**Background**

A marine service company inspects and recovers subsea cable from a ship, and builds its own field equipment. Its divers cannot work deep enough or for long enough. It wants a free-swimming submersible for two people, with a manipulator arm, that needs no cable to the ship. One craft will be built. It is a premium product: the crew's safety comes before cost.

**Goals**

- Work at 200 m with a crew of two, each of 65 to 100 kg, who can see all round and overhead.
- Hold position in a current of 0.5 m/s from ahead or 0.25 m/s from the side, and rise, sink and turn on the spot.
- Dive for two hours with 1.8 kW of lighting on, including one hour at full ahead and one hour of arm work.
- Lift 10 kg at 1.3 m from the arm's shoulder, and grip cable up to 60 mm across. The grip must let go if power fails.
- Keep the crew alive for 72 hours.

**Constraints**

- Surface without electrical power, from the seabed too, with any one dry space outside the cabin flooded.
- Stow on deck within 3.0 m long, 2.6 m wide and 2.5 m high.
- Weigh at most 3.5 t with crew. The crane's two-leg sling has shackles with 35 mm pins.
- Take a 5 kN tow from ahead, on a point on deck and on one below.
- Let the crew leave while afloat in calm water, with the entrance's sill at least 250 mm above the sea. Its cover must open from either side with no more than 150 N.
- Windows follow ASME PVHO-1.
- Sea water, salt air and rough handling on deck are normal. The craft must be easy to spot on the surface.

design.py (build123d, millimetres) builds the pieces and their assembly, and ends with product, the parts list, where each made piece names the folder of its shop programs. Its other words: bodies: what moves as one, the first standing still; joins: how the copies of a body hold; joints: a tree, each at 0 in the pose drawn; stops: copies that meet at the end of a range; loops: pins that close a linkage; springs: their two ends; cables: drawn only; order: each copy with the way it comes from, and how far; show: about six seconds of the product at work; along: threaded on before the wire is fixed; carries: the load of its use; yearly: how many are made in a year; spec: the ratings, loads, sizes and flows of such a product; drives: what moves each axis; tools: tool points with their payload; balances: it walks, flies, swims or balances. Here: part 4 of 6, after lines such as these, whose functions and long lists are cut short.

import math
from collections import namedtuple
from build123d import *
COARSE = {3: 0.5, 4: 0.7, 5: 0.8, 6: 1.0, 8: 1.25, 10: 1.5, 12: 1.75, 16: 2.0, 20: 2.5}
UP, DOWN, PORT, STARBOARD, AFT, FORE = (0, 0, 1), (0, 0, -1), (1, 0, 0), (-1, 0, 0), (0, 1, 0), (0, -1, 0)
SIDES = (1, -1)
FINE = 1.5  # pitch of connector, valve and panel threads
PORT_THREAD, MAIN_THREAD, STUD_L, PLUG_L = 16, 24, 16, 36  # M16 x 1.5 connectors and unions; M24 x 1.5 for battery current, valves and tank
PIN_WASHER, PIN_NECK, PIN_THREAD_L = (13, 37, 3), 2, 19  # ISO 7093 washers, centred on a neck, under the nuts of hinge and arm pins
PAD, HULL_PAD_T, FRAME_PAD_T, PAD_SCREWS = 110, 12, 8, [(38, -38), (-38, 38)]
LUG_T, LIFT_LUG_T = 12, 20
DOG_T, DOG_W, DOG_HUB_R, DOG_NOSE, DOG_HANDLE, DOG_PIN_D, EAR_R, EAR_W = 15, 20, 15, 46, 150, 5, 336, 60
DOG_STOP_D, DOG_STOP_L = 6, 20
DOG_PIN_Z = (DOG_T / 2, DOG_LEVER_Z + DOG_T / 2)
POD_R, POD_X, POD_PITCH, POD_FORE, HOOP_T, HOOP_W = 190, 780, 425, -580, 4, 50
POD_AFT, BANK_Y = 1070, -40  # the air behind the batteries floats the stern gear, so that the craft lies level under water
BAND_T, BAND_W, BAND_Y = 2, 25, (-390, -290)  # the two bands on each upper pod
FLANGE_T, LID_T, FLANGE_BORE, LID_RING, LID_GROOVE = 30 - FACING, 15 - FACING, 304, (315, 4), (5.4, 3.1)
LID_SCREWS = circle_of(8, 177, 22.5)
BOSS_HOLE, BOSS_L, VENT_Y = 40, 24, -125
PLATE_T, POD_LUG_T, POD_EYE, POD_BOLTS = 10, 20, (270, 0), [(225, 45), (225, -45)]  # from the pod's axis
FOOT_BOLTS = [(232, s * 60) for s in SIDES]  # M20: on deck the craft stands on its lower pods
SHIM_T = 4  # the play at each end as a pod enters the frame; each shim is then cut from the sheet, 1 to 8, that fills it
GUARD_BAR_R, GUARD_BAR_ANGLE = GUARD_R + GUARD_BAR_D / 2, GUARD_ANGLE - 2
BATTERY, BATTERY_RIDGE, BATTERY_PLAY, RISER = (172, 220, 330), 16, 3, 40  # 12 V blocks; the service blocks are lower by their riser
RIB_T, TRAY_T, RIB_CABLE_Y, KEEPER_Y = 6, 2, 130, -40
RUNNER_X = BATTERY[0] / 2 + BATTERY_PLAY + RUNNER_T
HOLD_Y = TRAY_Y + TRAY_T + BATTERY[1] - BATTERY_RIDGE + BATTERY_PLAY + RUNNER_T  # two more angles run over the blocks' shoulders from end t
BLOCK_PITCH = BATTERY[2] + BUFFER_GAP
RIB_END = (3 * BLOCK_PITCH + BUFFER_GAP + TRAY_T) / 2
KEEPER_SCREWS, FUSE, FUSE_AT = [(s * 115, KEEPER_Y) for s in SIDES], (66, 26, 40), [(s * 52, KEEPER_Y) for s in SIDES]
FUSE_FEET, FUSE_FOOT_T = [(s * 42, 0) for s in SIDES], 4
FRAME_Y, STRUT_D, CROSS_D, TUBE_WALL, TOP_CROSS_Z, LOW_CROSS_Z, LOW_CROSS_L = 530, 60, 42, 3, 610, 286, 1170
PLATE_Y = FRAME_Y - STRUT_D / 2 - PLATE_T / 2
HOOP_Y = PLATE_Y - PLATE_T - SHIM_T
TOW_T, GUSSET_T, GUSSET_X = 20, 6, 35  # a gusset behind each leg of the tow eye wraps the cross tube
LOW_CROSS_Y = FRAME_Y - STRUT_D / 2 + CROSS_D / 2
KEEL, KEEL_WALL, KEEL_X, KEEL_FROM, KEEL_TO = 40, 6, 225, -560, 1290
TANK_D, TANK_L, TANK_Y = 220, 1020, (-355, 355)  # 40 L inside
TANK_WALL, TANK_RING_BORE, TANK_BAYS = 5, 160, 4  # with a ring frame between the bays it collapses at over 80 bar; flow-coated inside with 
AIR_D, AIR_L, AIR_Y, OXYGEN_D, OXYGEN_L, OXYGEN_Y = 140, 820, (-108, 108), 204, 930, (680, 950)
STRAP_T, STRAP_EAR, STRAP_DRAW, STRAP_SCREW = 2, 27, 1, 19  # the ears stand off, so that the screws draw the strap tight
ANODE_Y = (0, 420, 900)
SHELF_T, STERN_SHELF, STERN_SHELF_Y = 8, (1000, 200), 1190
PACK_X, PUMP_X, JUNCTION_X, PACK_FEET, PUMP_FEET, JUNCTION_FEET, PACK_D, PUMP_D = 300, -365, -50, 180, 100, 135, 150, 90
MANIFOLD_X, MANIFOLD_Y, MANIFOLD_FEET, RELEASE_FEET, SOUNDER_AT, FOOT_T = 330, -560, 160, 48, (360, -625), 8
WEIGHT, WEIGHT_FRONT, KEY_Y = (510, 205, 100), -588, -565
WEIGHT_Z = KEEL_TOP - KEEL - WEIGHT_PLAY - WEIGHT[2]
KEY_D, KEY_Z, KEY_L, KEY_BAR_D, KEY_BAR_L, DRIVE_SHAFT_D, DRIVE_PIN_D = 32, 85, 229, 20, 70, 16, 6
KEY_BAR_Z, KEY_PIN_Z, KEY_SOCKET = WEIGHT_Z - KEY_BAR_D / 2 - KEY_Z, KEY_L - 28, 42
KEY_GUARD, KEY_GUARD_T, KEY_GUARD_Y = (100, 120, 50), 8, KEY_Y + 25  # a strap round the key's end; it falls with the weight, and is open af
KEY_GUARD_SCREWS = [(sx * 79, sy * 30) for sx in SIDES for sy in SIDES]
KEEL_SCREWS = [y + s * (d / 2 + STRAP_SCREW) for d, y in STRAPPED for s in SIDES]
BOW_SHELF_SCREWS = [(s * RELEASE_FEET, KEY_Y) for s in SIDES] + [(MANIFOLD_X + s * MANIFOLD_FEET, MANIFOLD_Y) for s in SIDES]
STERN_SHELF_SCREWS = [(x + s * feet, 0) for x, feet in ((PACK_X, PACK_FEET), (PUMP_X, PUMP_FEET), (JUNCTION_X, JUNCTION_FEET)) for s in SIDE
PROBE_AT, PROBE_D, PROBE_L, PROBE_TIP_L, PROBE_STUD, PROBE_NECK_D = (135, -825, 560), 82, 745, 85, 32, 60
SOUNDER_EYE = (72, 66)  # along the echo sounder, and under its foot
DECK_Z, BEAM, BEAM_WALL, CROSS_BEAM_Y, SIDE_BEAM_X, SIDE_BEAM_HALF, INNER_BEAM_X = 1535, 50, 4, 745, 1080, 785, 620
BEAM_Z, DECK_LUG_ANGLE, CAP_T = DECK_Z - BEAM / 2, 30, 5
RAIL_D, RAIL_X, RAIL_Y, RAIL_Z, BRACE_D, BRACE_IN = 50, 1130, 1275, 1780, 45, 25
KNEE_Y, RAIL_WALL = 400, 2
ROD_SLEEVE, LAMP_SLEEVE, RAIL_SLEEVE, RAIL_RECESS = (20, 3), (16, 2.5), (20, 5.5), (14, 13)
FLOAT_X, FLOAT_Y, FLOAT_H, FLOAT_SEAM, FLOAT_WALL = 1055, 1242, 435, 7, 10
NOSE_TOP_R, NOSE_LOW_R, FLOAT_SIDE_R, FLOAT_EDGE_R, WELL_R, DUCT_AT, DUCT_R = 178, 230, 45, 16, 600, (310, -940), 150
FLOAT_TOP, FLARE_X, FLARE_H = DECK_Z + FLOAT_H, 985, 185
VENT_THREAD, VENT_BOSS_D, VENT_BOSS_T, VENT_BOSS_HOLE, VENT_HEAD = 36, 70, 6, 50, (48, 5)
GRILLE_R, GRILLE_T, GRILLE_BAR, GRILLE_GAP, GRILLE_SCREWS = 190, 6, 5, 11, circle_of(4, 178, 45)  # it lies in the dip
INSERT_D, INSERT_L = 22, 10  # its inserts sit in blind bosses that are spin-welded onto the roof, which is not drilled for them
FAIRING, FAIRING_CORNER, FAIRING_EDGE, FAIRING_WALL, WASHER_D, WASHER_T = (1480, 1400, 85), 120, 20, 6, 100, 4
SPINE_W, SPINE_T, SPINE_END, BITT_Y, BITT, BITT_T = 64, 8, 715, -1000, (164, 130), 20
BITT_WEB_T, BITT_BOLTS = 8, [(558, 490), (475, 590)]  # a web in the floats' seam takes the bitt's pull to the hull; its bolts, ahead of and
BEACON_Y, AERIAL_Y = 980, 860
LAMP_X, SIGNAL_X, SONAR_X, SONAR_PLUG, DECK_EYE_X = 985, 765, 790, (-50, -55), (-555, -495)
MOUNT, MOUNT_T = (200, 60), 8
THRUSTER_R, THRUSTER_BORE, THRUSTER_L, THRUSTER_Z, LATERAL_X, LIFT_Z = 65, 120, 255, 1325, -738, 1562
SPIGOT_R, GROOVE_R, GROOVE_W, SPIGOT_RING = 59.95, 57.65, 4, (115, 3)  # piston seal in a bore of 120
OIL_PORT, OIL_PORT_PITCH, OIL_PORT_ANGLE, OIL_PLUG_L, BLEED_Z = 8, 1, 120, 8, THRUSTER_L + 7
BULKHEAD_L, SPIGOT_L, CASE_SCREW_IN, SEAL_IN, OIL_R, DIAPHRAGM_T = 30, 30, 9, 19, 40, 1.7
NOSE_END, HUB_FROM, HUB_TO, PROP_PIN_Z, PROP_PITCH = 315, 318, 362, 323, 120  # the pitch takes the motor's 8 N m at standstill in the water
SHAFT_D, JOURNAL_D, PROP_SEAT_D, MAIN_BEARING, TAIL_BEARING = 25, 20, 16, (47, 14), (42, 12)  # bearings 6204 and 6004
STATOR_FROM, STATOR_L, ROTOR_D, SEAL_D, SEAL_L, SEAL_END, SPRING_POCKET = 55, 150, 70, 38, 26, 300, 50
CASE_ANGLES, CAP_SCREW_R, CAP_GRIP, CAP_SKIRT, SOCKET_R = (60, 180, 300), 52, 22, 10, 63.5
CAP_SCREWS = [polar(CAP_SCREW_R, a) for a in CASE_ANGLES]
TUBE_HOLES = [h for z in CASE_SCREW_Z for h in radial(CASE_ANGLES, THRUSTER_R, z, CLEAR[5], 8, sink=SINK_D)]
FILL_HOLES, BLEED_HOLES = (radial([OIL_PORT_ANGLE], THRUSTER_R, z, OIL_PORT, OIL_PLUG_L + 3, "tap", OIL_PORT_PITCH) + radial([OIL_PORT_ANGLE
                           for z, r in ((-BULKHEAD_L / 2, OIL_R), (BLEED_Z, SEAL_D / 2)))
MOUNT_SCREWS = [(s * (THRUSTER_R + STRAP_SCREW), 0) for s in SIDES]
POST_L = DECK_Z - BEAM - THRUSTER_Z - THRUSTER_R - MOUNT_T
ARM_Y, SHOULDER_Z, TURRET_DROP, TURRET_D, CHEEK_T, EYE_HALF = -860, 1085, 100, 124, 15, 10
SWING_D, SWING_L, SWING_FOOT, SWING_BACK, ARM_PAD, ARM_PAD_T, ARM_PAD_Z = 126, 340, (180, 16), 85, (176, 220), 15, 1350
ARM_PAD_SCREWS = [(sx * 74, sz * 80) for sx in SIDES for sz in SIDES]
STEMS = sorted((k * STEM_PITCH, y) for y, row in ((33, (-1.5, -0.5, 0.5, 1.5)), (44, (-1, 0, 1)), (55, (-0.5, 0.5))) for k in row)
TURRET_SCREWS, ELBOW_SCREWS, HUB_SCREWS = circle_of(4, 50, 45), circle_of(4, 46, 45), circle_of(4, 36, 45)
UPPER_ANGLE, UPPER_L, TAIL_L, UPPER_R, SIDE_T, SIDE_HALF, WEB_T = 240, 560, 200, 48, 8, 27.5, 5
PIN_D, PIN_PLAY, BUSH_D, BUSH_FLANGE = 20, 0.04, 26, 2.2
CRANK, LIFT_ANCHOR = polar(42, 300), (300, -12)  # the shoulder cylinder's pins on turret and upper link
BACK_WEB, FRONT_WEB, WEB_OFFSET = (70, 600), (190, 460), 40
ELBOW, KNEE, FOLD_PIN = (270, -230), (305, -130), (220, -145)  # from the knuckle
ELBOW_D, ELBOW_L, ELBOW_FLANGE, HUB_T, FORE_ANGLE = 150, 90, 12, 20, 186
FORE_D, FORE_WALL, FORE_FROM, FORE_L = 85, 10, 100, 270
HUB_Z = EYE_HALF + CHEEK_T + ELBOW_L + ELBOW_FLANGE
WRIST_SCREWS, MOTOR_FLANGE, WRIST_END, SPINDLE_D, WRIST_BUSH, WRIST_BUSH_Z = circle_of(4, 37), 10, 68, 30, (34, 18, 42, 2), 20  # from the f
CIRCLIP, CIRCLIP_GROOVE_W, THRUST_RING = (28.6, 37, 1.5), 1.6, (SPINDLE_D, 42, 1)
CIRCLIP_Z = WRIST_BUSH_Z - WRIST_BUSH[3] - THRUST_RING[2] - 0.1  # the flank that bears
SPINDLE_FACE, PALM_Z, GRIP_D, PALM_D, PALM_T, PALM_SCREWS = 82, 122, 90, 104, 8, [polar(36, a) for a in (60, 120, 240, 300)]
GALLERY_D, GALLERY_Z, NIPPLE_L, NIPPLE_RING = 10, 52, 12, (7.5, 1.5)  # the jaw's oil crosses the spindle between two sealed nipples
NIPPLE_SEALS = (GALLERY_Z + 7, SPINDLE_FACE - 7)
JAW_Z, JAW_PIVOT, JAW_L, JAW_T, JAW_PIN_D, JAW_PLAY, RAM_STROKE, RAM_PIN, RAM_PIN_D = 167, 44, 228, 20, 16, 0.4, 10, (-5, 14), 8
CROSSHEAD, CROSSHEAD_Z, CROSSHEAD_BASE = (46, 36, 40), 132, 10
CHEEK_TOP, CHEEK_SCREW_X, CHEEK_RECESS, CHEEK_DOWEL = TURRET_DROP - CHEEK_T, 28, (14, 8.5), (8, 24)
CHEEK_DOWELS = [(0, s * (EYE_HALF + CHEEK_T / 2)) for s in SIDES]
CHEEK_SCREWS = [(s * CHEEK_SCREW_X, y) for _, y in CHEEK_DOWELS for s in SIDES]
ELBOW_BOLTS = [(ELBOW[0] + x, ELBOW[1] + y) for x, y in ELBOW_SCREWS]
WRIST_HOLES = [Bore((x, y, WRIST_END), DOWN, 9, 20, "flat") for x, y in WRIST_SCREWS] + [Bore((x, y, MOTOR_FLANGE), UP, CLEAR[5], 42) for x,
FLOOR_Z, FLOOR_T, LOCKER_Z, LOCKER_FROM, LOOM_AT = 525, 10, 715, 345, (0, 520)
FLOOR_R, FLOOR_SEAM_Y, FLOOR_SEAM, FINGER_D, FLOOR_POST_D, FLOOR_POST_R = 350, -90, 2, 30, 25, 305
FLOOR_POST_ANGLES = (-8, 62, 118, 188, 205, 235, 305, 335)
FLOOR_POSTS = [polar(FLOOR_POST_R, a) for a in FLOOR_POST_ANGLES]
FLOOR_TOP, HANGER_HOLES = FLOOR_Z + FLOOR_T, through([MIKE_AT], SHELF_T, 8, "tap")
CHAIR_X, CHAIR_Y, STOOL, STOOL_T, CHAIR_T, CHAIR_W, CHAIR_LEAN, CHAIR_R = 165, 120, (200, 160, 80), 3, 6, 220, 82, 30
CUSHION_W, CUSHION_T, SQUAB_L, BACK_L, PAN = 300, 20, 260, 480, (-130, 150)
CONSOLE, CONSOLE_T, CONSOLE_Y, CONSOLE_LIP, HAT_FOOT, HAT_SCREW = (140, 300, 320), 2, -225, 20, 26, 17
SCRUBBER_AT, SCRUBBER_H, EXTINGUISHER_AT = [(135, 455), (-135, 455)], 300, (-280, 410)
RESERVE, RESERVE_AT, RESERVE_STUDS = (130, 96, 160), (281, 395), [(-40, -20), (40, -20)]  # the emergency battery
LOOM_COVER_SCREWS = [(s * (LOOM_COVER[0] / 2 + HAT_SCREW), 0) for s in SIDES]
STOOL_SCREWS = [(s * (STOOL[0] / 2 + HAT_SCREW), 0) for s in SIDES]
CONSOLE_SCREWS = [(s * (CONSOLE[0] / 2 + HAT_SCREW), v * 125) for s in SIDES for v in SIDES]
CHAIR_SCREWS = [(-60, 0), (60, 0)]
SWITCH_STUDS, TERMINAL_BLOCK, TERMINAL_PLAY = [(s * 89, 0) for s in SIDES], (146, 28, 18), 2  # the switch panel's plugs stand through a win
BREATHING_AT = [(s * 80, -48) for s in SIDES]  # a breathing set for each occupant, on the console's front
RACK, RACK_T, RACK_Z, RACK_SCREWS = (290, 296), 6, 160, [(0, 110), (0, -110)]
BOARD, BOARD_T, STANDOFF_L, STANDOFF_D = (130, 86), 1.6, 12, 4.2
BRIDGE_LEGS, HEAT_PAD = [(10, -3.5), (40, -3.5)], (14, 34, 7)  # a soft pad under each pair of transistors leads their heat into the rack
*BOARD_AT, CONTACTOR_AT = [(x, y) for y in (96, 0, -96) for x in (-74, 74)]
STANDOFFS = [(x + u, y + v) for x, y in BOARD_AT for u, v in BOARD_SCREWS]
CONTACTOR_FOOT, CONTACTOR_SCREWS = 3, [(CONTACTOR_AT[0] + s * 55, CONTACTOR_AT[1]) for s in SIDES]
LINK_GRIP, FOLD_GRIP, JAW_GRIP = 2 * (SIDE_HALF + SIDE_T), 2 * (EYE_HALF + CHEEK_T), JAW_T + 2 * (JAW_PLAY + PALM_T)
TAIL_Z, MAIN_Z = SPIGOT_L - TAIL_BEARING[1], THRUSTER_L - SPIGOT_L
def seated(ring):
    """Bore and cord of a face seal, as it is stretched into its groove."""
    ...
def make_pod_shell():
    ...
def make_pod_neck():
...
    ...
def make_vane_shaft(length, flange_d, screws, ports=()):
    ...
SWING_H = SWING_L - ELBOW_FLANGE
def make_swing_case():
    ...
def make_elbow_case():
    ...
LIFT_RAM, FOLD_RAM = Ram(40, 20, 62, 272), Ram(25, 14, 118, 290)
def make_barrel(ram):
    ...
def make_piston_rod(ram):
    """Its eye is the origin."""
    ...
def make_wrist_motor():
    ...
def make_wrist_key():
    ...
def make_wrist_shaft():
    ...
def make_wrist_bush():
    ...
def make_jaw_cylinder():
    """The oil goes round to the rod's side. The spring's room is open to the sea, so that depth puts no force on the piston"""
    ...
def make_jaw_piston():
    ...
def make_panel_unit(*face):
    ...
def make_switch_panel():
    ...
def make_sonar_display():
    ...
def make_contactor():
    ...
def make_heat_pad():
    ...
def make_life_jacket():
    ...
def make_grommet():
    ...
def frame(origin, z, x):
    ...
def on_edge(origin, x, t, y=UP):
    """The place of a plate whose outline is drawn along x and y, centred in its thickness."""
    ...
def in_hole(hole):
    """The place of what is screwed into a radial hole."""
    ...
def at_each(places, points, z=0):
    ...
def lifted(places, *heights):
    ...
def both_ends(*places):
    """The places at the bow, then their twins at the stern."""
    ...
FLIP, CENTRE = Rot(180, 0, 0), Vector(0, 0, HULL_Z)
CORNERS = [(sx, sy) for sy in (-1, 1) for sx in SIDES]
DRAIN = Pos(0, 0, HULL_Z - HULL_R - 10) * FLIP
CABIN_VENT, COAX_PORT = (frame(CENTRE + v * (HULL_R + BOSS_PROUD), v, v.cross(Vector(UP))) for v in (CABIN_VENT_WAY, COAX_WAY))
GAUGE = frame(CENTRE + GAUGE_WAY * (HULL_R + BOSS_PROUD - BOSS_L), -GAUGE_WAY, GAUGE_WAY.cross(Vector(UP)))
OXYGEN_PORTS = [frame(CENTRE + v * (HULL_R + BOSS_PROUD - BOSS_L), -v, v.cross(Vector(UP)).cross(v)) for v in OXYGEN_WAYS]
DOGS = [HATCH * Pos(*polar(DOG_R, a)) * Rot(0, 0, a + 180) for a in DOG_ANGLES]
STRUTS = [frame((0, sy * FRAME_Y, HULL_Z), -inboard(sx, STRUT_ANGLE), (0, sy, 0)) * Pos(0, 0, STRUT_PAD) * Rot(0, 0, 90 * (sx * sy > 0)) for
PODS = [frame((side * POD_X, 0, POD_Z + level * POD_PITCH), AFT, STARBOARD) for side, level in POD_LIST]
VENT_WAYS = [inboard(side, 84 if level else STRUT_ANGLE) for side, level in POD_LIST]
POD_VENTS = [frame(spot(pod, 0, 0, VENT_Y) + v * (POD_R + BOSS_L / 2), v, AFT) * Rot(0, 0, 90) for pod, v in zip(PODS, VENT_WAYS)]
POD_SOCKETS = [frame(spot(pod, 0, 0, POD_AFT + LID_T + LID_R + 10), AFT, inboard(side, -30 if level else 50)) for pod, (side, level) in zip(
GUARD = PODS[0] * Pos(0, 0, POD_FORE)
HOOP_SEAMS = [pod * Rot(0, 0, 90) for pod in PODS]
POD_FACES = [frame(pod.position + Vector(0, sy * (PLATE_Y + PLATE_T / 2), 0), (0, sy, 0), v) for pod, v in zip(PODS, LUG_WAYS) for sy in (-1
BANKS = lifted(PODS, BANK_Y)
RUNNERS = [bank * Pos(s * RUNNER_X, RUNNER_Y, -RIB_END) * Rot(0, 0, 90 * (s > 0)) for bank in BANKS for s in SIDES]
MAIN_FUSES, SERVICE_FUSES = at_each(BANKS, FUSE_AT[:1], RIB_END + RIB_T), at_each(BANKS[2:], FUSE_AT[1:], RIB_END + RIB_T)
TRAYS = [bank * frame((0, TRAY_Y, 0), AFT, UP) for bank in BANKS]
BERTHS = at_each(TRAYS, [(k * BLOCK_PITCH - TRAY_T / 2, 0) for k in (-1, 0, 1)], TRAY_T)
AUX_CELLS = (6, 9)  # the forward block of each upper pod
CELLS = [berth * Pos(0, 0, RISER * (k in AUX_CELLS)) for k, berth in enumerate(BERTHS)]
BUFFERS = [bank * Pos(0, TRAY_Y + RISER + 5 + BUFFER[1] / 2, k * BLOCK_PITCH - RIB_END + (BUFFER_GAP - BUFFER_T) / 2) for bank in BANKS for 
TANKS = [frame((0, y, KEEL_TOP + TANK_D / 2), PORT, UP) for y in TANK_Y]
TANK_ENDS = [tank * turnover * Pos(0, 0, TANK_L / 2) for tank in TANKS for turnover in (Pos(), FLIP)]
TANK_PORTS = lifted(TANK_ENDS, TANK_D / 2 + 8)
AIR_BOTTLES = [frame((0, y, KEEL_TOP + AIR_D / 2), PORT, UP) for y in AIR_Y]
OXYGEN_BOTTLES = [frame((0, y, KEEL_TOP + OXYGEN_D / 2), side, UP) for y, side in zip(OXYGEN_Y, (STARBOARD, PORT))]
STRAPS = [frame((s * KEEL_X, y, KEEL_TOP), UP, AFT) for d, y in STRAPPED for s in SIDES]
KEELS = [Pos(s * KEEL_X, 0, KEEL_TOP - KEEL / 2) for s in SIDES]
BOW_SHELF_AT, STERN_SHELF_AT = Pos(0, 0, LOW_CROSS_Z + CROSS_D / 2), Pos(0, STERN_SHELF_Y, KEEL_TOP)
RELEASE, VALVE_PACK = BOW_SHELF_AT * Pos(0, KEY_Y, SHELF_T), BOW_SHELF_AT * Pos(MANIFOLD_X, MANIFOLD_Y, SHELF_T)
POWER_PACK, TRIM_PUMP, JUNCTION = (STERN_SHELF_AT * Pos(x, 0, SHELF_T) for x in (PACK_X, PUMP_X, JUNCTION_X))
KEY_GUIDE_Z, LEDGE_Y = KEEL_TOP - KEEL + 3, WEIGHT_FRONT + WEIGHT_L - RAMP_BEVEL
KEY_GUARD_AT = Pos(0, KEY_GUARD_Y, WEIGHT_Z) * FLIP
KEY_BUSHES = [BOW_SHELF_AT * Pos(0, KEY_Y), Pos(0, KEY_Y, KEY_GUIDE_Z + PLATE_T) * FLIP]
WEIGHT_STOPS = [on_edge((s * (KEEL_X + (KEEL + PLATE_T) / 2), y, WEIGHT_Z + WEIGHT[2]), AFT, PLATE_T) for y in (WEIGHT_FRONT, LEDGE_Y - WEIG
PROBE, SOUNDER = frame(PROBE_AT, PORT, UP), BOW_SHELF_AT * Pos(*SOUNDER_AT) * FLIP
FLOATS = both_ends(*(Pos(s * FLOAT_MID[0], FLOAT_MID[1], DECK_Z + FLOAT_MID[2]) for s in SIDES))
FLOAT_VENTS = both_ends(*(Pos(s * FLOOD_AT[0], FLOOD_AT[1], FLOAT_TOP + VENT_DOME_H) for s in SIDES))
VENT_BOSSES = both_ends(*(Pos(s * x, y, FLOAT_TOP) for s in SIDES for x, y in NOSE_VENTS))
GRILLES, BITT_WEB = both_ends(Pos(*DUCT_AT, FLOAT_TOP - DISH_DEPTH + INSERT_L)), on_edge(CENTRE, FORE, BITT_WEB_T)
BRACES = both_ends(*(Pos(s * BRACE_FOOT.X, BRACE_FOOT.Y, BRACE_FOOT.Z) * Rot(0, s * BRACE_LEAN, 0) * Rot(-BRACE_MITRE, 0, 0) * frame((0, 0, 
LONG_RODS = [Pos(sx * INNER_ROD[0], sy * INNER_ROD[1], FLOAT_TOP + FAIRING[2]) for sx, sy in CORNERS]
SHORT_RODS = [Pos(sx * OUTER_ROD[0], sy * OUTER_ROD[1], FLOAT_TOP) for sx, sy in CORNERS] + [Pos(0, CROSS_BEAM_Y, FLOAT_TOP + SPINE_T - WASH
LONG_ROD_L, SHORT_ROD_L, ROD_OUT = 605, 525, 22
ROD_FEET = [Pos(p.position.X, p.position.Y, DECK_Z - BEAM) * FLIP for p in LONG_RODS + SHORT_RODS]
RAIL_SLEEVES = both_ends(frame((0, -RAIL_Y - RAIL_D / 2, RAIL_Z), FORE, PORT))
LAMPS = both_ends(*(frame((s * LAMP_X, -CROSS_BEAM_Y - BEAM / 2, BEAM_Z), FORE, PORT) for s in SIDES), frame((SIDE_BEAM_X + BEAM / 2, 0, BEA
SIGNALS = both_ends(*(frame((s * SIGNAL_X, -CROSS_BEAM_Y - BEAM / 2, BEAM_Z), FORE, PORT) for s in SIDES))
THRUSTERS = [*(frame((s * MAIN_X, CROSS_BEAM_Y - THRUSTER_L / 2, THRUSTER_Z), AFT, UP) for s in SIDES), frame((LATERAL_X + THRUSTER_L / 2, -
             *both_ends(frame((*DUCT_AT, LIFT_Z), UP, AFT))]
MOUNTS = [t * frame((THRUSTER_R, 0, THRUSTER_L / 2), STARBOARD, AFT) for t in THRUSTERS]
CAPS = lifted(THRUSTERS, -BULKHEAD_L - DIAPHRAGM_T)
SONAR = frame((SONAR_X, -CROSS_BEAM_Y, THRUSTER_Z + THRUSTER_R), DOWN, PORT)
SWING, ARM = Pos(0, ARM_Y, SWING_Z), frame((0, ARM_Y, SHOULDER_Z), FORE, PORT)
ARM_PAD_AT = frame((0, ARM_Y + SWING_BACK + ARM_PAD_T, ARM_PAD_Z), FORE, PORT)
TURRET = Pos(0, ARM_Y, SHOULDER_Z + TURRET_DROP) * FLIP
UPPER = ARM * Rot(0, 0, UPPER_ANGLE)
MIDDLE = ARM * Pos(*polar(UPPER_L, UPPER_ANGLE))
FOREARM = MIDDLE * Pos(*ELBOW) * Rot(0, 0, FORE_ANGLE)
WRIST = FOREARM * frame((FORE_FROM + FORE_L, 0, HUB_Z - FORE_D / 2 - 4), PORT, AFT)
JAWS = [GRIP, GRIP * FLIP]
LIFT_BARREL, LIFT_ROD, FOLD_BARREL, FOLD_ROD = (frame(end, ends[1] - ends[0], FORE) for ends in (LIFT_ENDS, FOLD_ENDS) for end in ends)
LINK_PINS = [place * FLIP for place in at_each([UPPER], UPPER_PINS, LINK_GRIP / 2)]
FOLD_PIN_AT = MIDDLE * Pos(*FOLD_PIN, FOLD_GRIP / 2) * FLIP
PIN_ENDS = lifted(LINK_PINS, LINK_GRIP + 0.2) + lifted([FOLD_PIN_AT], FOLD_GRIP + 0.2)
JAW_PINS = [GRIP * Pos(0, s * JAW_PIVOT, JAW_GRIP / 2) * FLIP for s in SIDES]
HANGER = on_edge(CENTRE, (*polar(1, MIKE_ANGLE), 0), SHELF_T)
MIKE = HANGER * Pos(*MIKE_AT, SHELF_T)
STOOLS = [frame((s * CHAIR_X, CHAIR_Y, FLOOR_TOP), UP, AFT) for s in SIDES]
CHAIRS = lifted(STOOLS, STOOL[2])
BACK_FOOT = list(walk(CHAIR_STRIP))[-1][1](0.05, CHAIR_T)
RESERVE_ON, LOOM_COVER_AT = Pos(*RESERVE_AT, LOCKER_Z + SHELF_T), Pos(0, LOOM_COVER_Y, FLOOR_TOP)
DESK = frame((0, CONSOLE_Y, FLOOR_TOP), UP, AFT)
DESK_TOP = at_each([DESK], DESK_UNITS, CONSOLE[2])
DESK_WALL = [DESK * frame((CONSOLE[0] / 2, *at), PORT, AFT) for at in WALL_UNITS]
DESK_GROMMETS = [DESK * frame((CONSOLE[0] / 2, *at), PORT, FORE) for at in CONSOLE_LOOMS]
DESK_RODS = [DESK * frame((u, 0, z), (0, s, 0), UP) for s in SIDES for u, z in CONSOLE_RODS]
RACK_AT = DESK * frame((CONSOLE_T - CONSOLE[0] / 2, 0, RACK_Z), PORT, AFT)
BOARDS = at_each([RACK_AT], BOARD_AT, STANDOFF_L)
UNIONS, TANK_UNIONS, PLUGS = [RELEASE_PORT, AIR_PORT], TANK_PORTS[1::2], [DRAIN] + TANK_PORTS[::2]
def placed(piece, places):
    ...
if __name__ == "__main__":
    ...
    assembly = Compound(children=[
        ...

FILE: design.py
        *placed(dowel(DOG_PIN_D, 28), [dog * frame((0, 0, z), AFT, UP) for dog in DOGS for z in DOG_PIN_Z]),  # Dog pin

        *placed(make_keel_rail(), KEELS),  # Keel rail
        *placed(make_low_cross_tube(), both_ends(Pos(0, -LOW_CROSS_Y, LOW_CROSS_Z))),  # Low cross tube
        *placed(make_top_cross_tube(), both_ends(Pos(0, -FRAME_Y, TOP_CROSS_Z))),  # Top cross tube
        *placed(make_strut(), lifted(STRUTS, HULL_PAD_T + FRAME_PAD_T)),  # Strut
        *placed(make_strut_collar(), lifted(STRUTS, HULL_PAD_T + FRAME_PAD_T)),  # Strut collar
        *placed(make_foot_plate(), [on_edge((0, sy * PLATE_Y, 0), (sx, 0, 0), PLATE_T) for sx, sy in CORNERS]),  # Foot plate
        *placed(make_pod_bracket(), [on_edge((0, sy * PLATE_Y, 0), (sx, 0, 0), PLATE_T) for sx, sy in CORNERS]),  # Pod bracket
        on_edge((0, -FRAME_Y, TOP_CROSS_Z - CROSS_D / 2), PORT, TOW_T) * make_tow_eye(),  # Tow eye-1
        *placed(make_tow_gusset(), [on_edge((s * GUSSET_X, -FRAME_Y, TOP_CROSS_Z), AFT, GUSSET_T) for s in SIDES]),  # Tow gusset
        on_edge((PROBE_AT[0] - PLATE_T / 2, -FRAME_Y, TOP_CROSS_Z), AFT, PLATE_T) * make_probe_bracket(),  # Probe bracket-1
        PROBE * make_probe(),  # Probe-1
        PROBE * Pos(0, 0, 14) * make_ring(PROBE_NECK_D, 72, 22),  # Probe collar-1
        PROBE * make_pin(PROBE_D - 6, PROBE_L, PROBE_L + PROBE_TIP_L),  # Probe tip-1
        PROBE * FLIP * Pos(0, 0, PLATE_T) * make_nut(16, 19.6),  # Probe nut-1
        BOW_SHELF_AT * make_bow_shelf(),  # Bow shelf-1
        STERN_SHELF_AT * make_stern_shelf(),  # Stern shelf-1
        VALVE_PACK * make_valve_pack(),  # Valve pack-1
        POWER_PACK * make_pump(PACK_FEET, PACK_D),  # Power pack-1
        TRIM_PUMP * make_pump(PUMP_FEET, PUMP_D),  # Trim pump-1
        JUNCTION * make_junction_box(),  # Junction box-1
        *placed(make_cap_screw(8, 16), at_each([BOW_SHELF_AT], BOW_SHELF_SCREWS, SHELF_T + FOOT_T) + at_each([STERN_SHELF_AT], STERN_SHELF_SCREWS, SHELF_T + FOOT_T)),  # Foot screw
        SOUNDER * make_echo_sounder(),  # Echo sounder-1
        SOUNDER * frame((SOUNDER_EYE[0], 25, SOUNDER_EYE[1]), AFT, PORT) * make_ring(26, 44, 8),  # Sounder bezel-1
        BOW_SHELF_AT * Pos(*SOUNDER_AT, SHELF_T) * make_nut(10, 11.4),  # Sounder nut-1
        Pos(0, WEIGHT_FRONT, WEIGHT_Z) * make_drop_weight(),  # Drop weight-1
        *placed(make_weight_ledge(), [on_edge((s * KEEL_X, LEDGE_Y, WEIGHT_Z), AFT, PLATE_T) for s in SIDES]),  # Weight ledge
        *placed(make_weight_stop(), WEIGHT_STOPS),  # Weight stop
        Pos(0, 0, KEY_GUIDE_Z) * make_key_guide(),  # Key guide-1
        *placed(make_key_bush(), KEY_BUSHES),  # Key bush
        RELEASE * make_release_case(),  # Release actuator-1
        RELEASE * make_release_shaft(),  # Release shaft-1
        Pos(0, KEY_Y, KEY_Z) * make_release_key(),  # Release key-1
        frame((0, KEY_Y, KEY_Z + KEY_BAR_Z), PORT, UP) * dowel(KEY_BAR_D, KEY_BAR_L),  # Key bar-1
        frame((0, KEY_Y, KEY_Z + KEY_PIN_Z), PORT, UP) * dowel(DRIVE_PIN_D, 28),  # Drive pin-1
        KEY_GUARD_AT * make_key_guard(),  # Key guard-1
        *placed(make_cap_screw(10, 25), at_each([KEY_GUARD_AT], KEY_GUARD_SCREWS, KEY_GUARD_T)),  # Guard screw
        *placed(studded([(20, 0), (40, 4), (36, 28, 6), (0, 28)], 6, 8), [place * FLIP for place in at_each(KEELS, [(0, y) for y in ANODE_Y], -KEEL / 2)]),  # Anode
        *placed(make_tank_shell(), TANKS),  # Tank shell
        *placed(make_tank_ring(), lifted(TANKS, *(TANK_L * (k / TANK_BAYS - 0.5) - RIB_T / 2 for k in range(1, TANK_BAYS)))),  # Tank ring
        *placed(make_tank_head(), [end * FLIP for end in TANK_ENDS]),  # Tank head
        *placed(make_connector(PORT_THREAD), UNIONS),  # Union
        *placed(make_connector(MAIN_THREAD), TANK_UNIONS),  # Tank union
        *placed(make_bottle(AIR_D, AIR_L), AIR_BOTTLES),  # Air bottle
        *placed(make_bottle(OXYGEN_D, OXYGEN_L), OXYGEN_BOTTLES),  # Oxygen bottle
        *placed(make_tank_strap(), STRAPS[:4]),  # Tank strap
        *placed(make_air_strap(), STRAPS[4:8]),  # Air strap
        *placed(make_oxygen_strap(), STRAPS[8:]),  # Oxygen strap
        *placed(make_cap_screw(6, 10), at_each(KEELS, [(0, y) for y in KEEL_SCREWS], KEEL / 2 + STRAP_DRAW + STRAP_T)),  # Strap screw

        *placed(make_pod_shell(), [frame(pod.position, AFT, -v) for pod, v in zip(PODS, VENT_WAYS)]),  # Pod shell
        *placed(make_pod_head(), lifted(PODS, POD_FORE)),  # Pod head
        GUARD * make_nose_guard(),  # Nose guard-1
        GUARD * frame((0, 0, 0), PORT, DOWN) * Rot(0, 0, -GUARD_BAR_ANGLE) * make_guard_bar(),  # Guard bar-1
        *placed(make_pod_hoop(), lifted(HOOP_SEAMS, -HOOP_Y, HOOP_Y)),  # Pod hoop
        *placed(make_pod_band(), lifted(HOOP_SEAMS[2:], *BAND_Y)),  # Pod band
        *placed(make_foot_lug(), lifted(POD_FACES[:4], -PLATE_T - SHIM_T - POD_LUG_T)),  # Foot lug
        *placed(make_foot_shim(), lifted(POD_FACES[:4], -PLATE_T - SHIM_T)),  # Foot shim
        *placed(make_cap_screw(20, 35), at_each(POD_FACES[:4], FOOT_BOLTS)),  # Foot bolt
        *placed(make_pod_lug(), lifted(POD_FACES[4:], -PLATE_T - SHIM_T - POD_LUG_T)),  # Pod lug
        *placed(make_pod_shim(), lifted(POD_FACES[4:], -PLATE_T - SHIM_T)),  # Pod shim
        *placed(make_cap_screw(12, 30), at_each(POD_FACES[4:], POD_BOLTS)),  # Pod screw
        *placed(make_cap_screw(20, 35), at_each(POD_FACES[4:], [POD_EYE])),  # Pod bolt
        *placed(make_pod_rib(), lifted(BANKS, -RIB_END, *((s * BLOCK_PITCH - TRAY_T - RIB_T) / 2 for s in (-1, 1)), RIB_END - RIB_T)),  # Pod rib
        *placed(make_pod_rail(), RUNNERS),  # Pod rail
        *placed(make_battery_rail(), [bank * Pos(s * RUNNER_X, HOLD_Y, -RIB_END) * Rot(0, 0, 180 + 90 * (s < 0)) for bank in BANKS for s in SIDES]),  # Battery rail
        *placed(make_battery_keeper(), lifted(BANKS, -RIB_END - RIB_T, RIB_END)),  # Battery keeper
        *placed(make_cap_screw(6, 12), at_each(BANKS, KEEPER_SCREWS, RIB_END + RIB_T)),  # Keeper screw
        *placed(make_pod_neck(), lifted(PODS, POD_AFT - FLANGE_T)),  # Pod neck
        *placed(make_pod_flange(), lifted(PODS, POD_AFT - FLANGE_T)),  # Pod flange
        *placed(make_o_ring(*seated(LID_RING)), lifted(PODS, POD_AFT - LID_GROOVE[1] / 2)),  # Lid O-ring
        *placed(make_lid_flange(), lifted(PODS, POD_AFT)),  # Lid flange
        *placed(make_lid_head(), [place * FLIP for place in lifted(PODS, POD_AFT + LID_T)]),  # Lid head
        *placed(make_cap_screw(8, 25), at_each(PODS, LID_SCREWS, POD_AFT + LID_T)),  # Lid screw
        *placed(make_boss(), POD_VENTS + POD_SOCKETS + TANK_PORTS + [DRAIN, GAUGE, CABIN_VENT, COAX_PORT, *OXYGEN_PORTS]),  # Boss
        *placed(make_drain_plug(), PLUGS),  # Drain plug
        *placed(make_valve(), POD_VENTS),  # Relief valve
        *placed(make_battery_tray(), TRAYS),  # Battery tray
        *placed(make_battery(BATTERY[1]), [cell for k, cell in enumerate(CELLS) if k not in AUX_CELLS]),  # Main battery
        *placed(make_battery(BATTERY[1] - RISER), [CELLS[k] for k in AUX_CELLS]),  # Service battery
        *placed(make_battery_riser(), at_each([BERTHS[k] for k in AUX_CELLS], [(s * 140, 0) for s in SIDES], RISER / 2)),  # Battery riser
        *placed(make_battery_buffer(), BUFFERS),  # Battery buffer
        *placed(make_fuse(), MAIN_FUSES),  # Main fuse
        *placed(make_fuse(), SERVICE_FUSES),  # Service fuse
        *placed(make_cap_screw(5, 10), at_each(MAIN_FUSES + SERVICE_FUSES, FUSE_FEET, FUSE_FOOT_T)),  # Fuse screw

        *placed(make_cross_beam(), both_ends(Pos(0, -CROSS_BEAM_Y, BEAM_Z))),  # Cross beam
        *placed(make_side_beam(), both_ends(frame((SIDE_BEAM_X, 0, BEAM_Z), UP, AFT))),  # Side beam
        *placed(make_inner_beam(), both_ends(frame((INNER_BEAM_X, 0, BEAM_Z), UP, AFT))),  # Inner beam
        *placed(make_beam_cap(), both_ends(*(frame((s * SIDE_BEAM_X, -SIDE_BEAM_HALF, BEAM_Z), FORE, PORT) for s in SIDES))),  # Beam cap
        *placed(make_rail_brace(), BRACES),  # Rail brace
        *placed(make_rail_knee(), [on_edge((0, sy * KNEE_Y, 0), (sx, 0, 0), CAP_T) for sx, sy in CORNERS]),  # Rail knee
        *placed(make_end_rail(), both_ends(Pos(0, -RAIL_Y, RAIL_Z))),  # End rail
        *placed(make_side_rail(), both_ends(frame((RAIL_X, 0, RAIL_Z), UP, AFT))),  # Side rail
        *placed(make_rod_sleeve(), ROD_FEET),  # Rod sleeve
        *placed(make_lamp_sleeve(), LAMPS + SIGNALS),  # Lamp sleeve
        *placed(make_rail_sleeve(), RAIL_SLEEVES),  # Rail sleeve
        *placed(make_deck_eye(), [Pos(x, -CROSS_BEAM_Y, DECK_Z - BEAM) * FLIP for x in DECK_EYE_X]),  # Deck eye

        *placed(make_ducted_float(), FLOATS[::2]),  # Ducted float
        *placed(make_plain_float(), FLOATS[1::2]),  # Plain float
        *placed(make_insert(), at_each(GRILLES, GRILLE_SCREWS, -INSERT_L)),  # Grille insert
        *placed(make_duct_grille(), GRILLES),  # Duct grille
        *placed(make_sunk_screw(12), at_each(GRILLES, GRILLE_SCREWS, GRILLE_T)),  # Grille screw
        *placed(make_valve(), FLOAT_VENTS),  # Vent valve
        *placed(make_nut(MAIN_THREAD, 12), [place * FLIP for place in lifted(FLOAT_VENTS, -FLOAT_WALL)]),  # Vent nut
        *placed(make_vent_boss(), VENT_BOSSES),  # Vent boss
        *placed(make_nose_vent(), lifted(VENT_BOSSES, VENT_BOSS_T)),  # Nose vent
        Pos(0, 0, FLOAT_TOP + FAIRING[2] / 2) * make_hatch_fairing(),  # Hatch fairing-1
        *placed(make_long_stanchion(), lifted(LONG_RODS, -FLOAT_H - FAIRING[2])),  # Long stanchion
        *placed(make_short_stanchion(), lifted(SHORT_RODS[:4], -FLOAT_H)),  # Short stanchion
        *placed(make_pin(12, -LONG_ROD_L, 0), lifted(LONG_RODS, ROD_OUT)),  # Long tie rod
        *placed(make_pin(12, -SHORT_ROD_L, 0), lifted(SHORT_RODS, ROD_OUT)),  # Short tie rod
        *placed(make_deck_washer(), LONG_RODS + SHORT_RODS[:4]),  # Deck washer
        *placed(make_nut(12, 14.4), lifted(LONG_RODS + SHORT_RODS, WASHER_T)),  # Deck nut
        *placed(make_nut(12, 10.8), ROD_FEET),  # Weld nut
        frame((0, 0, FLOAT_TOP), UP, FORE) * make_bow_strap(),  # Bow strap-1
        frame((0, 0, FLOAT_TOP), UP, AFT) * make_stern_strap(),  # Stern strap-1
        on_edge((0, BITT_Y, FLOAT_TOP + SPINE_T), PORT, BITT_T) * make_bitt(),  # Bitt-1
        on_edge((0, BITT_Y + BITT_T / 2, FLOAT_TOP + SPINE_T), AFT, BITT_T) * make_bitt_knee(),  # Bitt knee-1
        BITT_WEB * make_bitt_web(),  # Bitt web-1
        *placed(make_cap_screw(20, 30), at_each([BITT_WEB], BITT_BOLTS, BITT_WEB_T)),  # Bitt bolt
        *placed(make_cap_screw(8, 45), lifted(RAIL_SLEEVES, -RAIL_RECESS[1])),  # Rail screw
        Pos(0, BEACON_Y, FLOAT_TOP + SPINE_T) * studded([(24, 0), (24, 130), (18, 130), (18, 185, 14), (0, 185)], 8, 8),  # Beacon-1
        Pos(0, AERIAL_Y, FLOAT_TOP + SPINE_T) * studded([(14, 0), (12, 50), (5, 56), (4, 190), (0, 190)], 8, 8),  # Aerial-1
        *placed(make_lamp(), LAMPS),  # Lamp
        *placed(make_lamp_glass(), LAMPS),  # Lamp glass
        *placed(studded([(23, 0), (23, 44, 12), (0, 44)], 10, BEAM + 14), SIGNALS[:3]),  # Safety light
        SIGNALS[3] * studded([(23, 0), (23, 70, 6), (0, 70)], 10, BEAM + 14),  # Telephone transducer-1
        *placed(make_nut(10, 11.4), lifted([place * FLIP for place in LAMPS + SIGNALS], BEAM)),  # Lamp nut
        SONAR * make_sonar_base(),  # Sonar base-1
        SONAR * make_pin(118, 32, 122),  # Sonar head-1
        *placed(make_cap_screw(8, 16), at_each([SONAR], MOUNT_SCREWS, FOOT_T)),  # Sonar screw
        *placed(make_mount_plate(), lifted(MOUNTS + [SONAR], -MOUNT_T)),  # Mount plate
        *placed(make_post(), lifted(MOUNTS[:3] + [SONAR], -MOUNT_T - POST_L)),  # Post
        *placed(make_duct_bracket(), both_ends(on_edge((DUCT_AT[0] + 45, 0, 0), AFT, LUG_T))),  # Duct bracket

        *placed(make_thruster_strap(), MOUNTS),  # Thruster strap
        *placed(make_cap_screw(8, 12), at_each(MOUNTS, MOUNT_SCREWS, STRAP_DRAW + STRAP_T)),  # Mount screw
        *placed(make_thruster_tube(), THRUSTERS),  # Thruster tube
        *placed(make_thruster_bulkhead(), THRUSTERS),  # Thruster bulkhead
        *placed(make_thruster_nose(), THRUSTERS),  # Thruster nose
        *placed(make_thruster_cap(), CAPS),  # Thruster cap
        *placed(make_fill_valve(), [t * in_hole(FILL_HOLES[0]) for t in THRUSTERS]),  # Fill valve
        *placed(make_bleed_plug(), [t * in_hole(BLEED_HOLES[0]) for t in THRUSTERS]),  # Bleed plug
        *placed(make_diaphragm(), [cap * FLIP for cap in CAPS]),  # Diaphragm
        *placed(make_oil_spring(), lifted(CAPS, -SPRING_POCKET)),  # Oil spring
        *placed(make_cap_screw(5, 35), at_each([cap * FLIP for cap in CAPS], CAP_SCREWS, CAP_GRIP)),  # Cap screw
        *placed(make_sunk_screw(16), [t * in_hole(h) for t in THRUSTERS for h in TUBE_HOLES]),  # Case screw
        *placed(make_o_ring(*SPIGOT_RING), lifted(THRUSTERS, SEAL_IN + GROOVE_W / 2, THRUSTER_L - SEAL_IN - GROOVE_W / 2)),  # Case O-ring
        *placed(make_stator(), lifted(THRUSTERS, STATOR_FROM)),  # Stator
        *placed(make_rotor(), lifted(THRUSTERS, STATOR_FROM)),  # Rotor
        *placed(make_thruster_shaft(), THRUSTERS),  # Thruster shaft
        *placed(make_race(MAIN_BEARING, True), lifted(THRUSTERS, MAIN_Z, MAIN_Z + MAIN_BEARING[1])),  # Main bearing outer
        *placed(make_race(MAIN_BEARING, False), lifted(THRUSTERS, MAIN_Z, MAIN_Z + MAIN_BEARING[1])),  # Main bearing inner
        *placed(make_race(TAIL_BEARING, True), lifted(THRUSTERS, TAIL_Z)),  # Tail bearing outer
        *placed(make_race(TAIL_BEARING, False), lifted(THRUSTERS, TAIL_Z)),  # Tail bearing inner
        *placed(make_ring(JOURNAL_D, SEAL_D + 0.08, SEAL_L), lifted(THRUSTERS, SEAL_END - SEAL_L)),  # Shaft seal
        *placed(make_propeller(), THRUSTERS),  # Propeller
        *placed(dowel(5, 40), [t * frame((0, 0, PROP_PIN_Z), PORT, UP) for t in THRUSTERS]),  # Propeller pin
        *placed(make_ring(13, 24, 2.5), lifted(THRUSTERS, HUB_TO)),  # Propeller washer
        *placed(make_nut(12, 14.4), lifted(THRUSTERS, HUB_TO + 2.5)),  # Propeller nut

        SWING * make_swing_case(),  # Swing actuator-1
        SWING * make_vane_shaft(SWING_H, TURRET_D, TURRET_SCREWS, STEMS),  # Swing shaft-1
        *placed(make_hose_stem(), [place * FLIP for place in at_each([SWING], STEMS, -ELBOW_FLANGE)]),  # Hose stem
        *placed(make_cap_screw(12, 30), at_each([ARM_PAD_AT], ARM_PAD_SCREWS, ARM_PAD_T + SWING_FOOT[1])),  # Arm screw
        TURRET * make_turret_disc(),  # Turret disc-1
        *placed(make_cap_screw(10, 25), at_each([TURRET], TURRET_SCREWS, CHEEK_T)),  # Turret screw
        *placed(make_turret_cheek(), lifted([ARM], EYE_HALF, -FOLD_GRIP / 2)),  # Turret cheek
        *placed(dowel(*CHEEK_DOWEL), at_each([TURRET], CHEEK_DOWELS, CHEEK_T)),  # Cheek dowel
        *placed(make_cap_screw(8, 25), [place * FLIP for place in at_each([TURRET], CHEEK_SCREWS, CHEEK_RECESS[1])]),  # Cheek screw
        ARM * Pos(*CRANK) * dowel(PIN_D, FOLD_GRIP),  # Crank pin-1
        *placed(make_pivot_bush(), lifted([ARM * FLIP, ARM, MIDDLE * FLIP, MIDDLE], -FOLD_GRIP / 2)),  # Pivot bush
        *placed(make_upper_side(), lifted([UPPER], SIDE_HALF, -LINK_GRIP / 2)),  # Upper side
        UPPER * Rot(90, 0, 0) * Pos(0, 0, WEB_OFFSET) * make_back_web(),  # Back web-1
        UPPER * Rot(-90, 0, 0) * Pos(0, 0, WEB_OFFSET) * make_front_web(),  # Front web-1
        *placed(make_link_pin(), LINK_PINS),  # Link pin
        FOLD_PIN_AT * make_fold_pin(),  # Fold pin-1
        *placed(make_ring(*PIN_WASHER), PIN_ENDS),  # Pin washer
        *placed(make_nut(12, 14.4), lifted(PIN_ENDS, PIN_WASHER[2])),  # Pin nut
        LIFT_BARREL * make_barrel(LIFT_RAM),  # Shoulder cylinder-1
        LIFT_ROD * make_piston_rod(LIFT_RAM),  # Shoulder rod-1
        FOLD_BARREL * make_barrel(FOLD_RAM),  # Knuckle cylinder-1
        FOLD_ROD * make_piston_rod(FOLD_RAM),  # Knuckle rod-1
        *placed(make_middle_side(), lifted([MIDDLE], EYE_HALF, -FOLD_GRIP / 2)),  # Middle side
        MIDDLE * Pos(0, 0, -EYE_HALF) * make_middle_core(),  # Middle core-1
        MIDDLE * Pos(*ELBOW, HUB_Z - ELBOW_FLANGE) * FLIP * make_elbow_case(),  # Elbow actuator-1
        FOREARM * Pos(0, 0, HUB_Z - ELBOW_FLANGE) * FLIP * make_vane_shaft(ELBOW_L, 100, HUB_SCREWS),  # Elbow shaft-1
        *placed(make_cap_screw(10, 65), [place * FLIP for place in at_each([MIDDLE], ELBOW_BOLTS, -FOLD_GRIP / 2)]),  # Elbow screw
        FOREARM * Pos(0, 0, HUB_Z) * make_forearm_hub(),  # Forearm hub-1
        *placed(make_cap_screw(10, 30), at_each([FOREARM], HUB_SCREWS, HUB_Z + HUB_T)),  # Hub screw
        WRIST * Pos(0, 0, -FORE_L - HUB_T) * make_forearm_root(),  # Forearm root-1
        WRIST * make_forearm_tube(),  # Forearm tube-1
        WRIST * make_wrist_motor(),  # Wrist motor-1
        WRIST * make_wrist_shaft(),  # Wrist motor shaft-1
        WRIST * make_wrist_housing(),  # Wrist housing-1
        *placed(make_cap_screw(5, 60), at_each([WRIST], WRIST_SCREWS, WRIST_END - WRIST_HOLES[0].depth)),  # Wrist screw
        *placed(make_wrist_bush(), [WRIST * Pos(0, 0, WRIST_BUSH_Z), WRIST * Pos(0, 0, WRIST_END) * FLIP]),  # Wrist bush
        WRIST * make_wrist_spindle(),  # Wrist spindle-1
        WRIST * make_wrist_key(),  # Wrist key-1
        WRIST * Pos(0, 0, CIRCLIP_Z) * make_ring(*THRUST_RING),  # Wrist washer-1
        WRIST * Pos(0, 0, CIRCLIP_Z) * make_circlip(),  # Wrist circlip-1
        *placed(make_o_ring(*NIPPLE_RING), lifted([WRIST], *NIPPLE_SEALS)),  # Gallery O-ring
        WRIST * make_jaw_cylinder(),  # Jaw cylinder-1
        WRIST * make_jaw_piston(),  # Jaw piston-1
        WRIST * Pos(0, 0, PALM_Z) * make_palm_disc(),  # Palm disc-1
        *placed(make_cap_screw(6, 60), at_each([WRIST], PALM_SCREWS, PALM_Z + PALM_T)),  # Palm screw
        *placed(make_palm_cheek(), lifted(JAWS, JAW_T / 2 + JAW_PLAY)),  # Palm cheek
        WRIST * Pos(0, 0, CROSSHEAD_Z) * make_crosshead(),  # Crosshead-1
        *placed(dowel(RAM_PIN_D, CROSSHEAD[1]), at_each(JAWS, [RAM_PIN])),  # Crosshead pin
        *placed(make_jaw(), lifted(JAWS, -JAW_T / 2)),  # Jaw
        *placed(make_jaw_pin(), JAW_PINS),  # Jaw pin
        *placed(make_ring(13, 24, 2.5), lifted(JAW_PINS, JAW_GRIP + 0.2)),  # Jaw washer
        *placed(make_nut(12, 14.4), lifted(JAW_PINS, JAW_GRIP + 2.7)),  # Jaw nut

        Pos(0, 0, FLOOR_Z) * make_floor(),  # Floor-1
        Pos(0, 0, FLOOR_Z) * make_bow_floor(),  # Bow floor-1
        *placed(make_floor_post(), [Rot(0, 0, a) * Pos(FLOOR_POST_R, 0, FLOOR_Z) for a in FLOOR_POST_ANGLES]),  # Floor post
        *placed(make_cap_screw(6, 20), at_each([Pos()], FLOOR_POSTS, FLOOR_TOP)),  # Floor screw
        Pos(0, 0, LOCKER_Z) * make_cabin_shelf(),  # Cabin shelf-1
        HANGER * make_microphone_hanger(),  # Microphone hanger-1
        MIKE * studded([(40, 0), (40, 34, 10), (0, 34)], 8, 8),  # Microphone-1
        *placed(studded([(78, 0), (78, 250), (50, 262), (50, SCRUBBER_H, 6), (0, SCRUBBER_H)], 8, 8), at_each([Pos()], SCRUBBER_AT, LOCKER_Z + SHELF_T)),  # Scrubber
        Pos(*EXTINGUISHER_AT, LOCKER_Z + SHELF_T) * studded([(42, 0), (42, 90), (38, 90), (38, 250, 24), (12, 250), (12, 300), (0, 300)], 8, 8),  # Extinguisher-1
        RESERVE_ON * make_emergency_battery(),  # Emergency battery-1
        *placed(make_nut(6, 5.2), [place * FLIP for place in at_each([RESERVE_ON], RESERVE_STUDS, -SHELF_T)]),  # Battery nut
        LOOM_COVER_AT * make_loom_cover(),  # Loom cover-1
        *placed(make_life_jacket(), STOOLS),  # Life jacket
        *placed(make_seat_base(), STOOLS),  # Seat base
        *placed(make_seat_shell(), CHAIRS),  # Seat shell
        *placed(make_seat_cushion(), at_each(CHAIRS, [(PAN[0], 0)], CHAIR_T)),  # Seat cushion
        *placed(make_back_cushion(), [chair * Pos(BACK_FOOT.X, 0, BACK_FOOT.Y) * Rot(0, -CHAIR_LEAN, 0) for chair in CHAIRS]),  # Back cushion
        *placed(make_cap_screw(6, 12), at_each(STOOLS, STOOL_SCREWS, STOOL_T) + at_each([DESK], CONSOLE_SCREWS, CONSOLE_T) + at_each([LOOM_COVER_AT], LOOM_COVER_SCREWS, STOOL_T)),  # Cabin screw
        *placed(make_cap_screw(6, 16), at_each(CHAIRS, CHAIR_SCREWS, CHAIR_T)),  # Seat screw
        *placed(make_nut(6, 5.2), [place * FLIP for place in at_each(CHAIRS, CHAIR_SCREWS, -STOOL_T)]),  # Seat nut
        DESK * Rot(0, 0, 180) * make_console(),  # Console-1
        DESK * make_console_front(),  # Console front-1
        *placed(make_console_cover(), [DESK * on_edge((0, s * (CONSOLE[1] + CONSOLE_T) / 2, 0), PORT, CONSOLE_T) for s in SIDES]),  # Console cover
        *placed(make_pin(6, -320, 0), lifted(DESK_RODS[:2], 160)),  # Cover rod
        *placed(make_nut(6, 5.2), lifted(DESK_RODS, CONSOLE[1] / 2 + CONSOLE_T)),  # Cover nut
        *placed(make_grommet(), DESK_GROMMETS),  # Grommet
        *placed(studded([(30, 0), (30, 30, 5), (18, 32), (6, 62), (6, 85), (14, 95, 5), (14, 125, 10), (0, 125)], PORT_THREAD, 12), DESK_TOP[:2]),  # Joystick
        DESK_TOP[2] * studded([(13, 0), (13, 18), (20, 18), (20, 32, 8), (0, 32)], PORT_THREAD, 12),  # Stop button-1
        DESK_TOP[3] * studded([(32, 0), (32, 30), (28, 30), (28, 27), (0, 27)], PORT_THREAD, 12),  # Depth gauge-1
        DESK_TOP[4] * studded([(32, 0), (32, 30), (28, 30), (28, 27), (0, 27)], PORT_THREAD, 12),  # Cabin monitor-1
        DESK_TOP[5] * make_sonar_display(),  # Sonar display-1
        DESK_WALL[0] * make_switch_panel(),  # Switch panel-1
        *placed(make_nut(6, 5.2), at_each([DESK_WALL[0] * FLIP], SWITCH_STUDS, CONSOLE_T)),  # Switch nut
        DESK_WALL[1] * make_panel_unit(200, 70, 50, 3, 22, 12),  # Radio-1
        DESK_WALL[2] * make_panel_unit(200, 50, 36, 3, 38, 22),  # Gas panel-1
        DESK_TOP[6] * studded([(22, 0), (22, 20, 3), (0, 20)], PORT_THREAD, 12),  # Leak alarm-1
        DESK_TOP[7] * studded([(22, 0), (22, 22), (19, 22), (19, 20), (0, 20)], PORT_THREAD, 12),  # Probe meter-1
        *placed(make_nut(16, 8), lifted([place * FLIP for place in DESK_TOP + DESK_WALL[1:]], CONSOLE_T)),  # Panel nut
        RACK_AT * make_drive_rack(),  # Drive rack-1
        *placed(make_cap_screw(5, 8), [place * FLIP for place in at_each([RACK_AT], RACK_SCREWS, -CONSOLE_T)] + at_each([RACK_AT], CONTACTOR_SCREWS, RACK_T + CONTACTOR_FOOT)),  # Rack screw
        *placed(make_ring(3, STANDOFF_D, STANDOFF_L), at_each([RACK_AT], STANDOFFS)),  # Standoff
        *placed(make_heat_pad(), at_each(BOARDS, BRIDGE_LEGS, (RACK_T - STANDOFF_L) / 2)),  # Thermal pad
        *placed(make_drive_board(), BOARDS),  # Drive board
        *placed(make_cap_screw(3, 8), at_each([RACK_AT], STANDOFFS, STANDOFF_L + BOARD_T)),  # Board screw
        RACK_AT * Pos(*CONTACTOR_AT, RACK_T) * make_contactor(),  # Contactor-1
        *placed(studded([(70, 0, 6), (70, 90, 25), (0, 90)], 8, 8), [place * FLIP for place in at_each([RACK_AT], BREATHING_AT, -CONSOLE_T)]),  # Breathing set
    ])


# ---- What the pieces are
STEEL, STAINLESS, ALLOY, SHEET_ALLOY = "structural steel S355", "stainless steel 316", "aluminium 6061-T6", "aluminium 5052-H32"
YELLOW, DARK, PALE, GREY, BRIGHT = "#dcc81e paint", "#14182a paint", "#b9c2dc paint", "#3a3f4a paint", "stainless steel"
MADE = [
    (STEEL, YELLOW, "Lower hemisphere, Upper hemisphere, Window seat, Hatch ring, Coaming, Penetrator seat, Strut lug, Deck lug, Lifting lug, Bow lug, Arm pad, Hull pad, Frame pad, Hull leaf, Hatch leaf, "
                    "Hinge barrel, Hinge lug, Stay lug, Hatch stop, Keel rail, Low cross tube, Top cross tube, Strut, Foot plate, Pod bracket, Tow eye, Probe bracket, Bow shelf, Stern shelf, Drop weight, "
                    "Weight ledge, Weight stop, Tank shell, Tank head, Pod shell, Pod head, Pod hoop, Pod lug, Pod rib, Battery keeper, Pod flange, Lid flange, Lid head, Boss, Cross beam, Side beam, Inner beam, "
                    "Beam cap, Rail brace, Rail knee, End rail, Side rail, Deck washer, Bow strap, Stern strap, Bitt, Mount plate, Post, Duct bracket, "
                    "Hatch handle, Hatch grip, Foot lug, Nose guard, Guard bar, Tank ring, Bitt lug, Bitt web, Bitt knee, Long stanchion, Short stanchion, Duct grille, "
                    "Trunk, Pod neck, Pod band, Strut collar, Tow gusset, Key guide, Key guard, Rod sleeve, Lamp sleeve, Rail sleeve"),
    (STEEL, GREY, "Floor post, Cabin shelf, Microphone hanger, Seat base, Battery tray, Battery riser, Pod rail, Battery rail, Loom cover"),
    (STAINLESS, BRIGHT, "Penetrator plate, Hinge pin, Dog post, Dog, Dog lever, Tank strap, Air strap, Oxygen strap, Thruster strap, Thruster shaft, Link pin, Fold pin, Jaw pin, Wrist spindle, Crosshead, Pod shim, Foot shim"),
    (STAINLESS, YELLOW, "Release key"),
    ("phosphor bronze", "bronze", "Dog spindle"),
    ("stainless steel 304", BRIGHT, "Oil spring"),
    (ALLOY, DARK, "Thruster bulkhead, Thruster nose, Thruster cap, Turret disc, Turret cheek, Upper side, Back web, Front web, Middle side, Middle core, Forearm hub, Forearm root, Forearm tube, Wrist housing"),
    (ALLOY, "aluminium", "Thruster tube, Drive rack"),
    (ALLOY, PALE, "Palm disc, Palm cheek"),
    (ALLOY, GREY, "Floor, Bow floor"),
    ("aluminium 7075-T6", PALE, "Jaw"),
    (SHEET_ALLOY, YELLOW, "Retainer"),
    (SHEET_ALLOY, GREY, "Seat shell, Console, Console front, Console cover"),
    ("HDPE", "#dcc81e plastic", "Ducted float, Plain float, Hatch fairing"),
    ("PA12", "black plastic", "Propeller"),
    ("acetal (POM)", "black plastic", "Pivot bush, Key bush"),
    ("foam", "#22252c rubber", "Seat cushion, Back cushion, Battery buffer"),
    ("FR4", "green plastic", "Drive board"),
]
# Screws and studs in tapped holes, and the plain nuts, are set with medium thread-locker
STANDARD = {
    "Retainer screw": "ISO4762 M8x25", "Penetrator screw": "ISO4762 M8x30", "Pad screw": "ISO4762 M12x20", "Foot screw": "ISO4762 M8x16", "Strap screw": "ISO4762 M6x10", "Pod screw": "ISO4762 M12x30",
    "Pod bolt": "ISO4762 M20x35", "Keeper screw": "ISO4762 M6x12", "Lid screw": "ISO4762 M8x25", "Rail screw": "ISO4762 M8x45", "Sonar screw": "ISO4762 M8x16", "Mount screw": "ISO4762 M8x12",
    "Cap screw": "ISO4762 M5x35", "Case screw": "ISO10642 M5x16", "Arm screw": "ISO4762 M12x30", "Turret screw": "ISO4762 M10x25", "Elbow screw": "ISO4762 M10x65", "Hub screw": "ISO4762 M10x30",
    "Wrist screw": "ISO4762 M5x60", "Palm screw": "ISO4762 M6x60", "Cabin screw": "ISO4762 M6x12", "Rack screw": "ISO4762 M5x8", "Board screw": "ISO4762 M3x8",
    "Hinge nut": "ISO7040 M12", "Probe nut": "ISO7040 M16", "Pin nut": "ISO7040 M12", "Panel nut": "ISO4035 M16x1.5", "Deck nut": "ISO7040 M12", "Propeller nut": "ISO7040 M12",
    "Weld nut": "ISO4032 M12", "Sounder nut": "ISO7040 M10", "Lamp nut": "ISO7040 M10", "Jaw nut": "ISO7040 M12", "Cover nut": "ISO4032 M6", "Jaw washer": "ISO7089 M12", "Propeller washer": "ISO7089 M12",
    "Long tie rod": f"ROD M12x{LONG_ROD_L}", "Short tie rod": f"ROD M12x{SHORT_ROD_L}", "Cover rod": "ROD M6x320", "Standoff": f"STANDOFF M3x{STANDOFF_L}",
    "Key bar": f"ISO2338 {KEY_BAR_D}x{KEY_BAR_L}", "Propeller pin": "ISO2338 5x40", "Crank pin": "ISO2338 20x50", "Vent nut": "ISO4035 M24x1.5", "Seat screw": "ISO4762 M6x16", "Seat nut": "ISO4032 M6",
    "Foot bolt": "ISO4762 M20x35", "Bitt bolt": "ISO4762 M20x30", "Fuse screw": "ISO4762 M5x10", "Grille screw": "ISO10642 M5x12", "Battery nut": "ISO4032 M6",
    "Dog stop": f"ISO2338 {DOG_STOP_D}x{DOG_STOP_L}", "Cheek dowel": "ISO2338 {}x{}".format(*CHEEK_DOWEL), "Cheek screw": "ISO4762 M8x25", "Floor screw": "ISO4762 M6x20", "Switch nut": "ISO4032 M6",
    "Guard screw": "ISO4762 M10x25",
}


def thread(d, z0, z1, at=(0, 0), male=True, pitch=None):
    return {"male": male, "d": d, "pitch": pitch or COARSE[d], "from": [*at, z0], "to": [*at, z1]}


def unit(name, finish, grams, *threads, material=STAINLESS):
    return {"bought": name, "finish": finish, "material": material, "grams": grams, **({"threads": list(threads)} if threads else {})}


FITTING_STUD, MAIN_STUD, VALVE_STUD = (thread(d, 0, -length, pitch=FINE) for d, length in ((PORT_THREAD, STUD_L), (MAIN_THREAD, STUD_L), (MAIN_THREAD, BOSS_L)))
OIL_STUD = thread(OIL_PORT, 0, -OIL_PLUG_L, pitch=OIL_PORT_PITCH)
PANEL_STUD, BEAM_STUD, SHORT_STUD = thread(PORT_THREAD, 0, -12, pitch=FINE), thread(10, 5 - BEAM, -BEAM - 14), thread(8, 0, -8)
MOTOR = "frameless permanent-magnet DC motor with brush gear, 110 V 11 A 1 kW, 8 N m at 1200 rpm, 12 N m at 16 A"
SWING_TRAVEL, ELBOW_TRAVEL = 120, 130
SWING_UNIT = f"hydraulic rotary actuator 140 bar 250 N m, {SWING_TRAVEL} deg between its end stops, with its bearings, seals and nine-way rotary union"
ELBOW_UNIT = f"hydraulic vane actuator 140 bar 200 N m, {ELBOW_TRAVEL} deg between its end stops, with its bearings and seals"
LIFT_UNIT, FOLD_UNIT = (f"double-acting hydraulic cylinder {ram.bore}/{ram.rod} x {ram.stroke}, 140 bar, bushed eyes" for ram in (LIFT_RAM, FOLD_RAM))
WRIST_UNIT = "orbital hydraulic motor 32 cm3, 40 N m, with a one-way rotary union through its shaft"
JAW_UNIT = f"single-acting pull cylinder 40/16 x {RAM_STROKE}, 140 bar, for use under water: stainless return spring of 1.5 kN in a room open to the sea through a sintered breather"
RELEASE_UNIT, LAMP_UNIT = "quarter-turn hydraulic actuator 30 N m with thrust bearing and spring return, for a hand pump", "underwater quartz-iodide lamp 120 V 300 W, cooled by the sea"
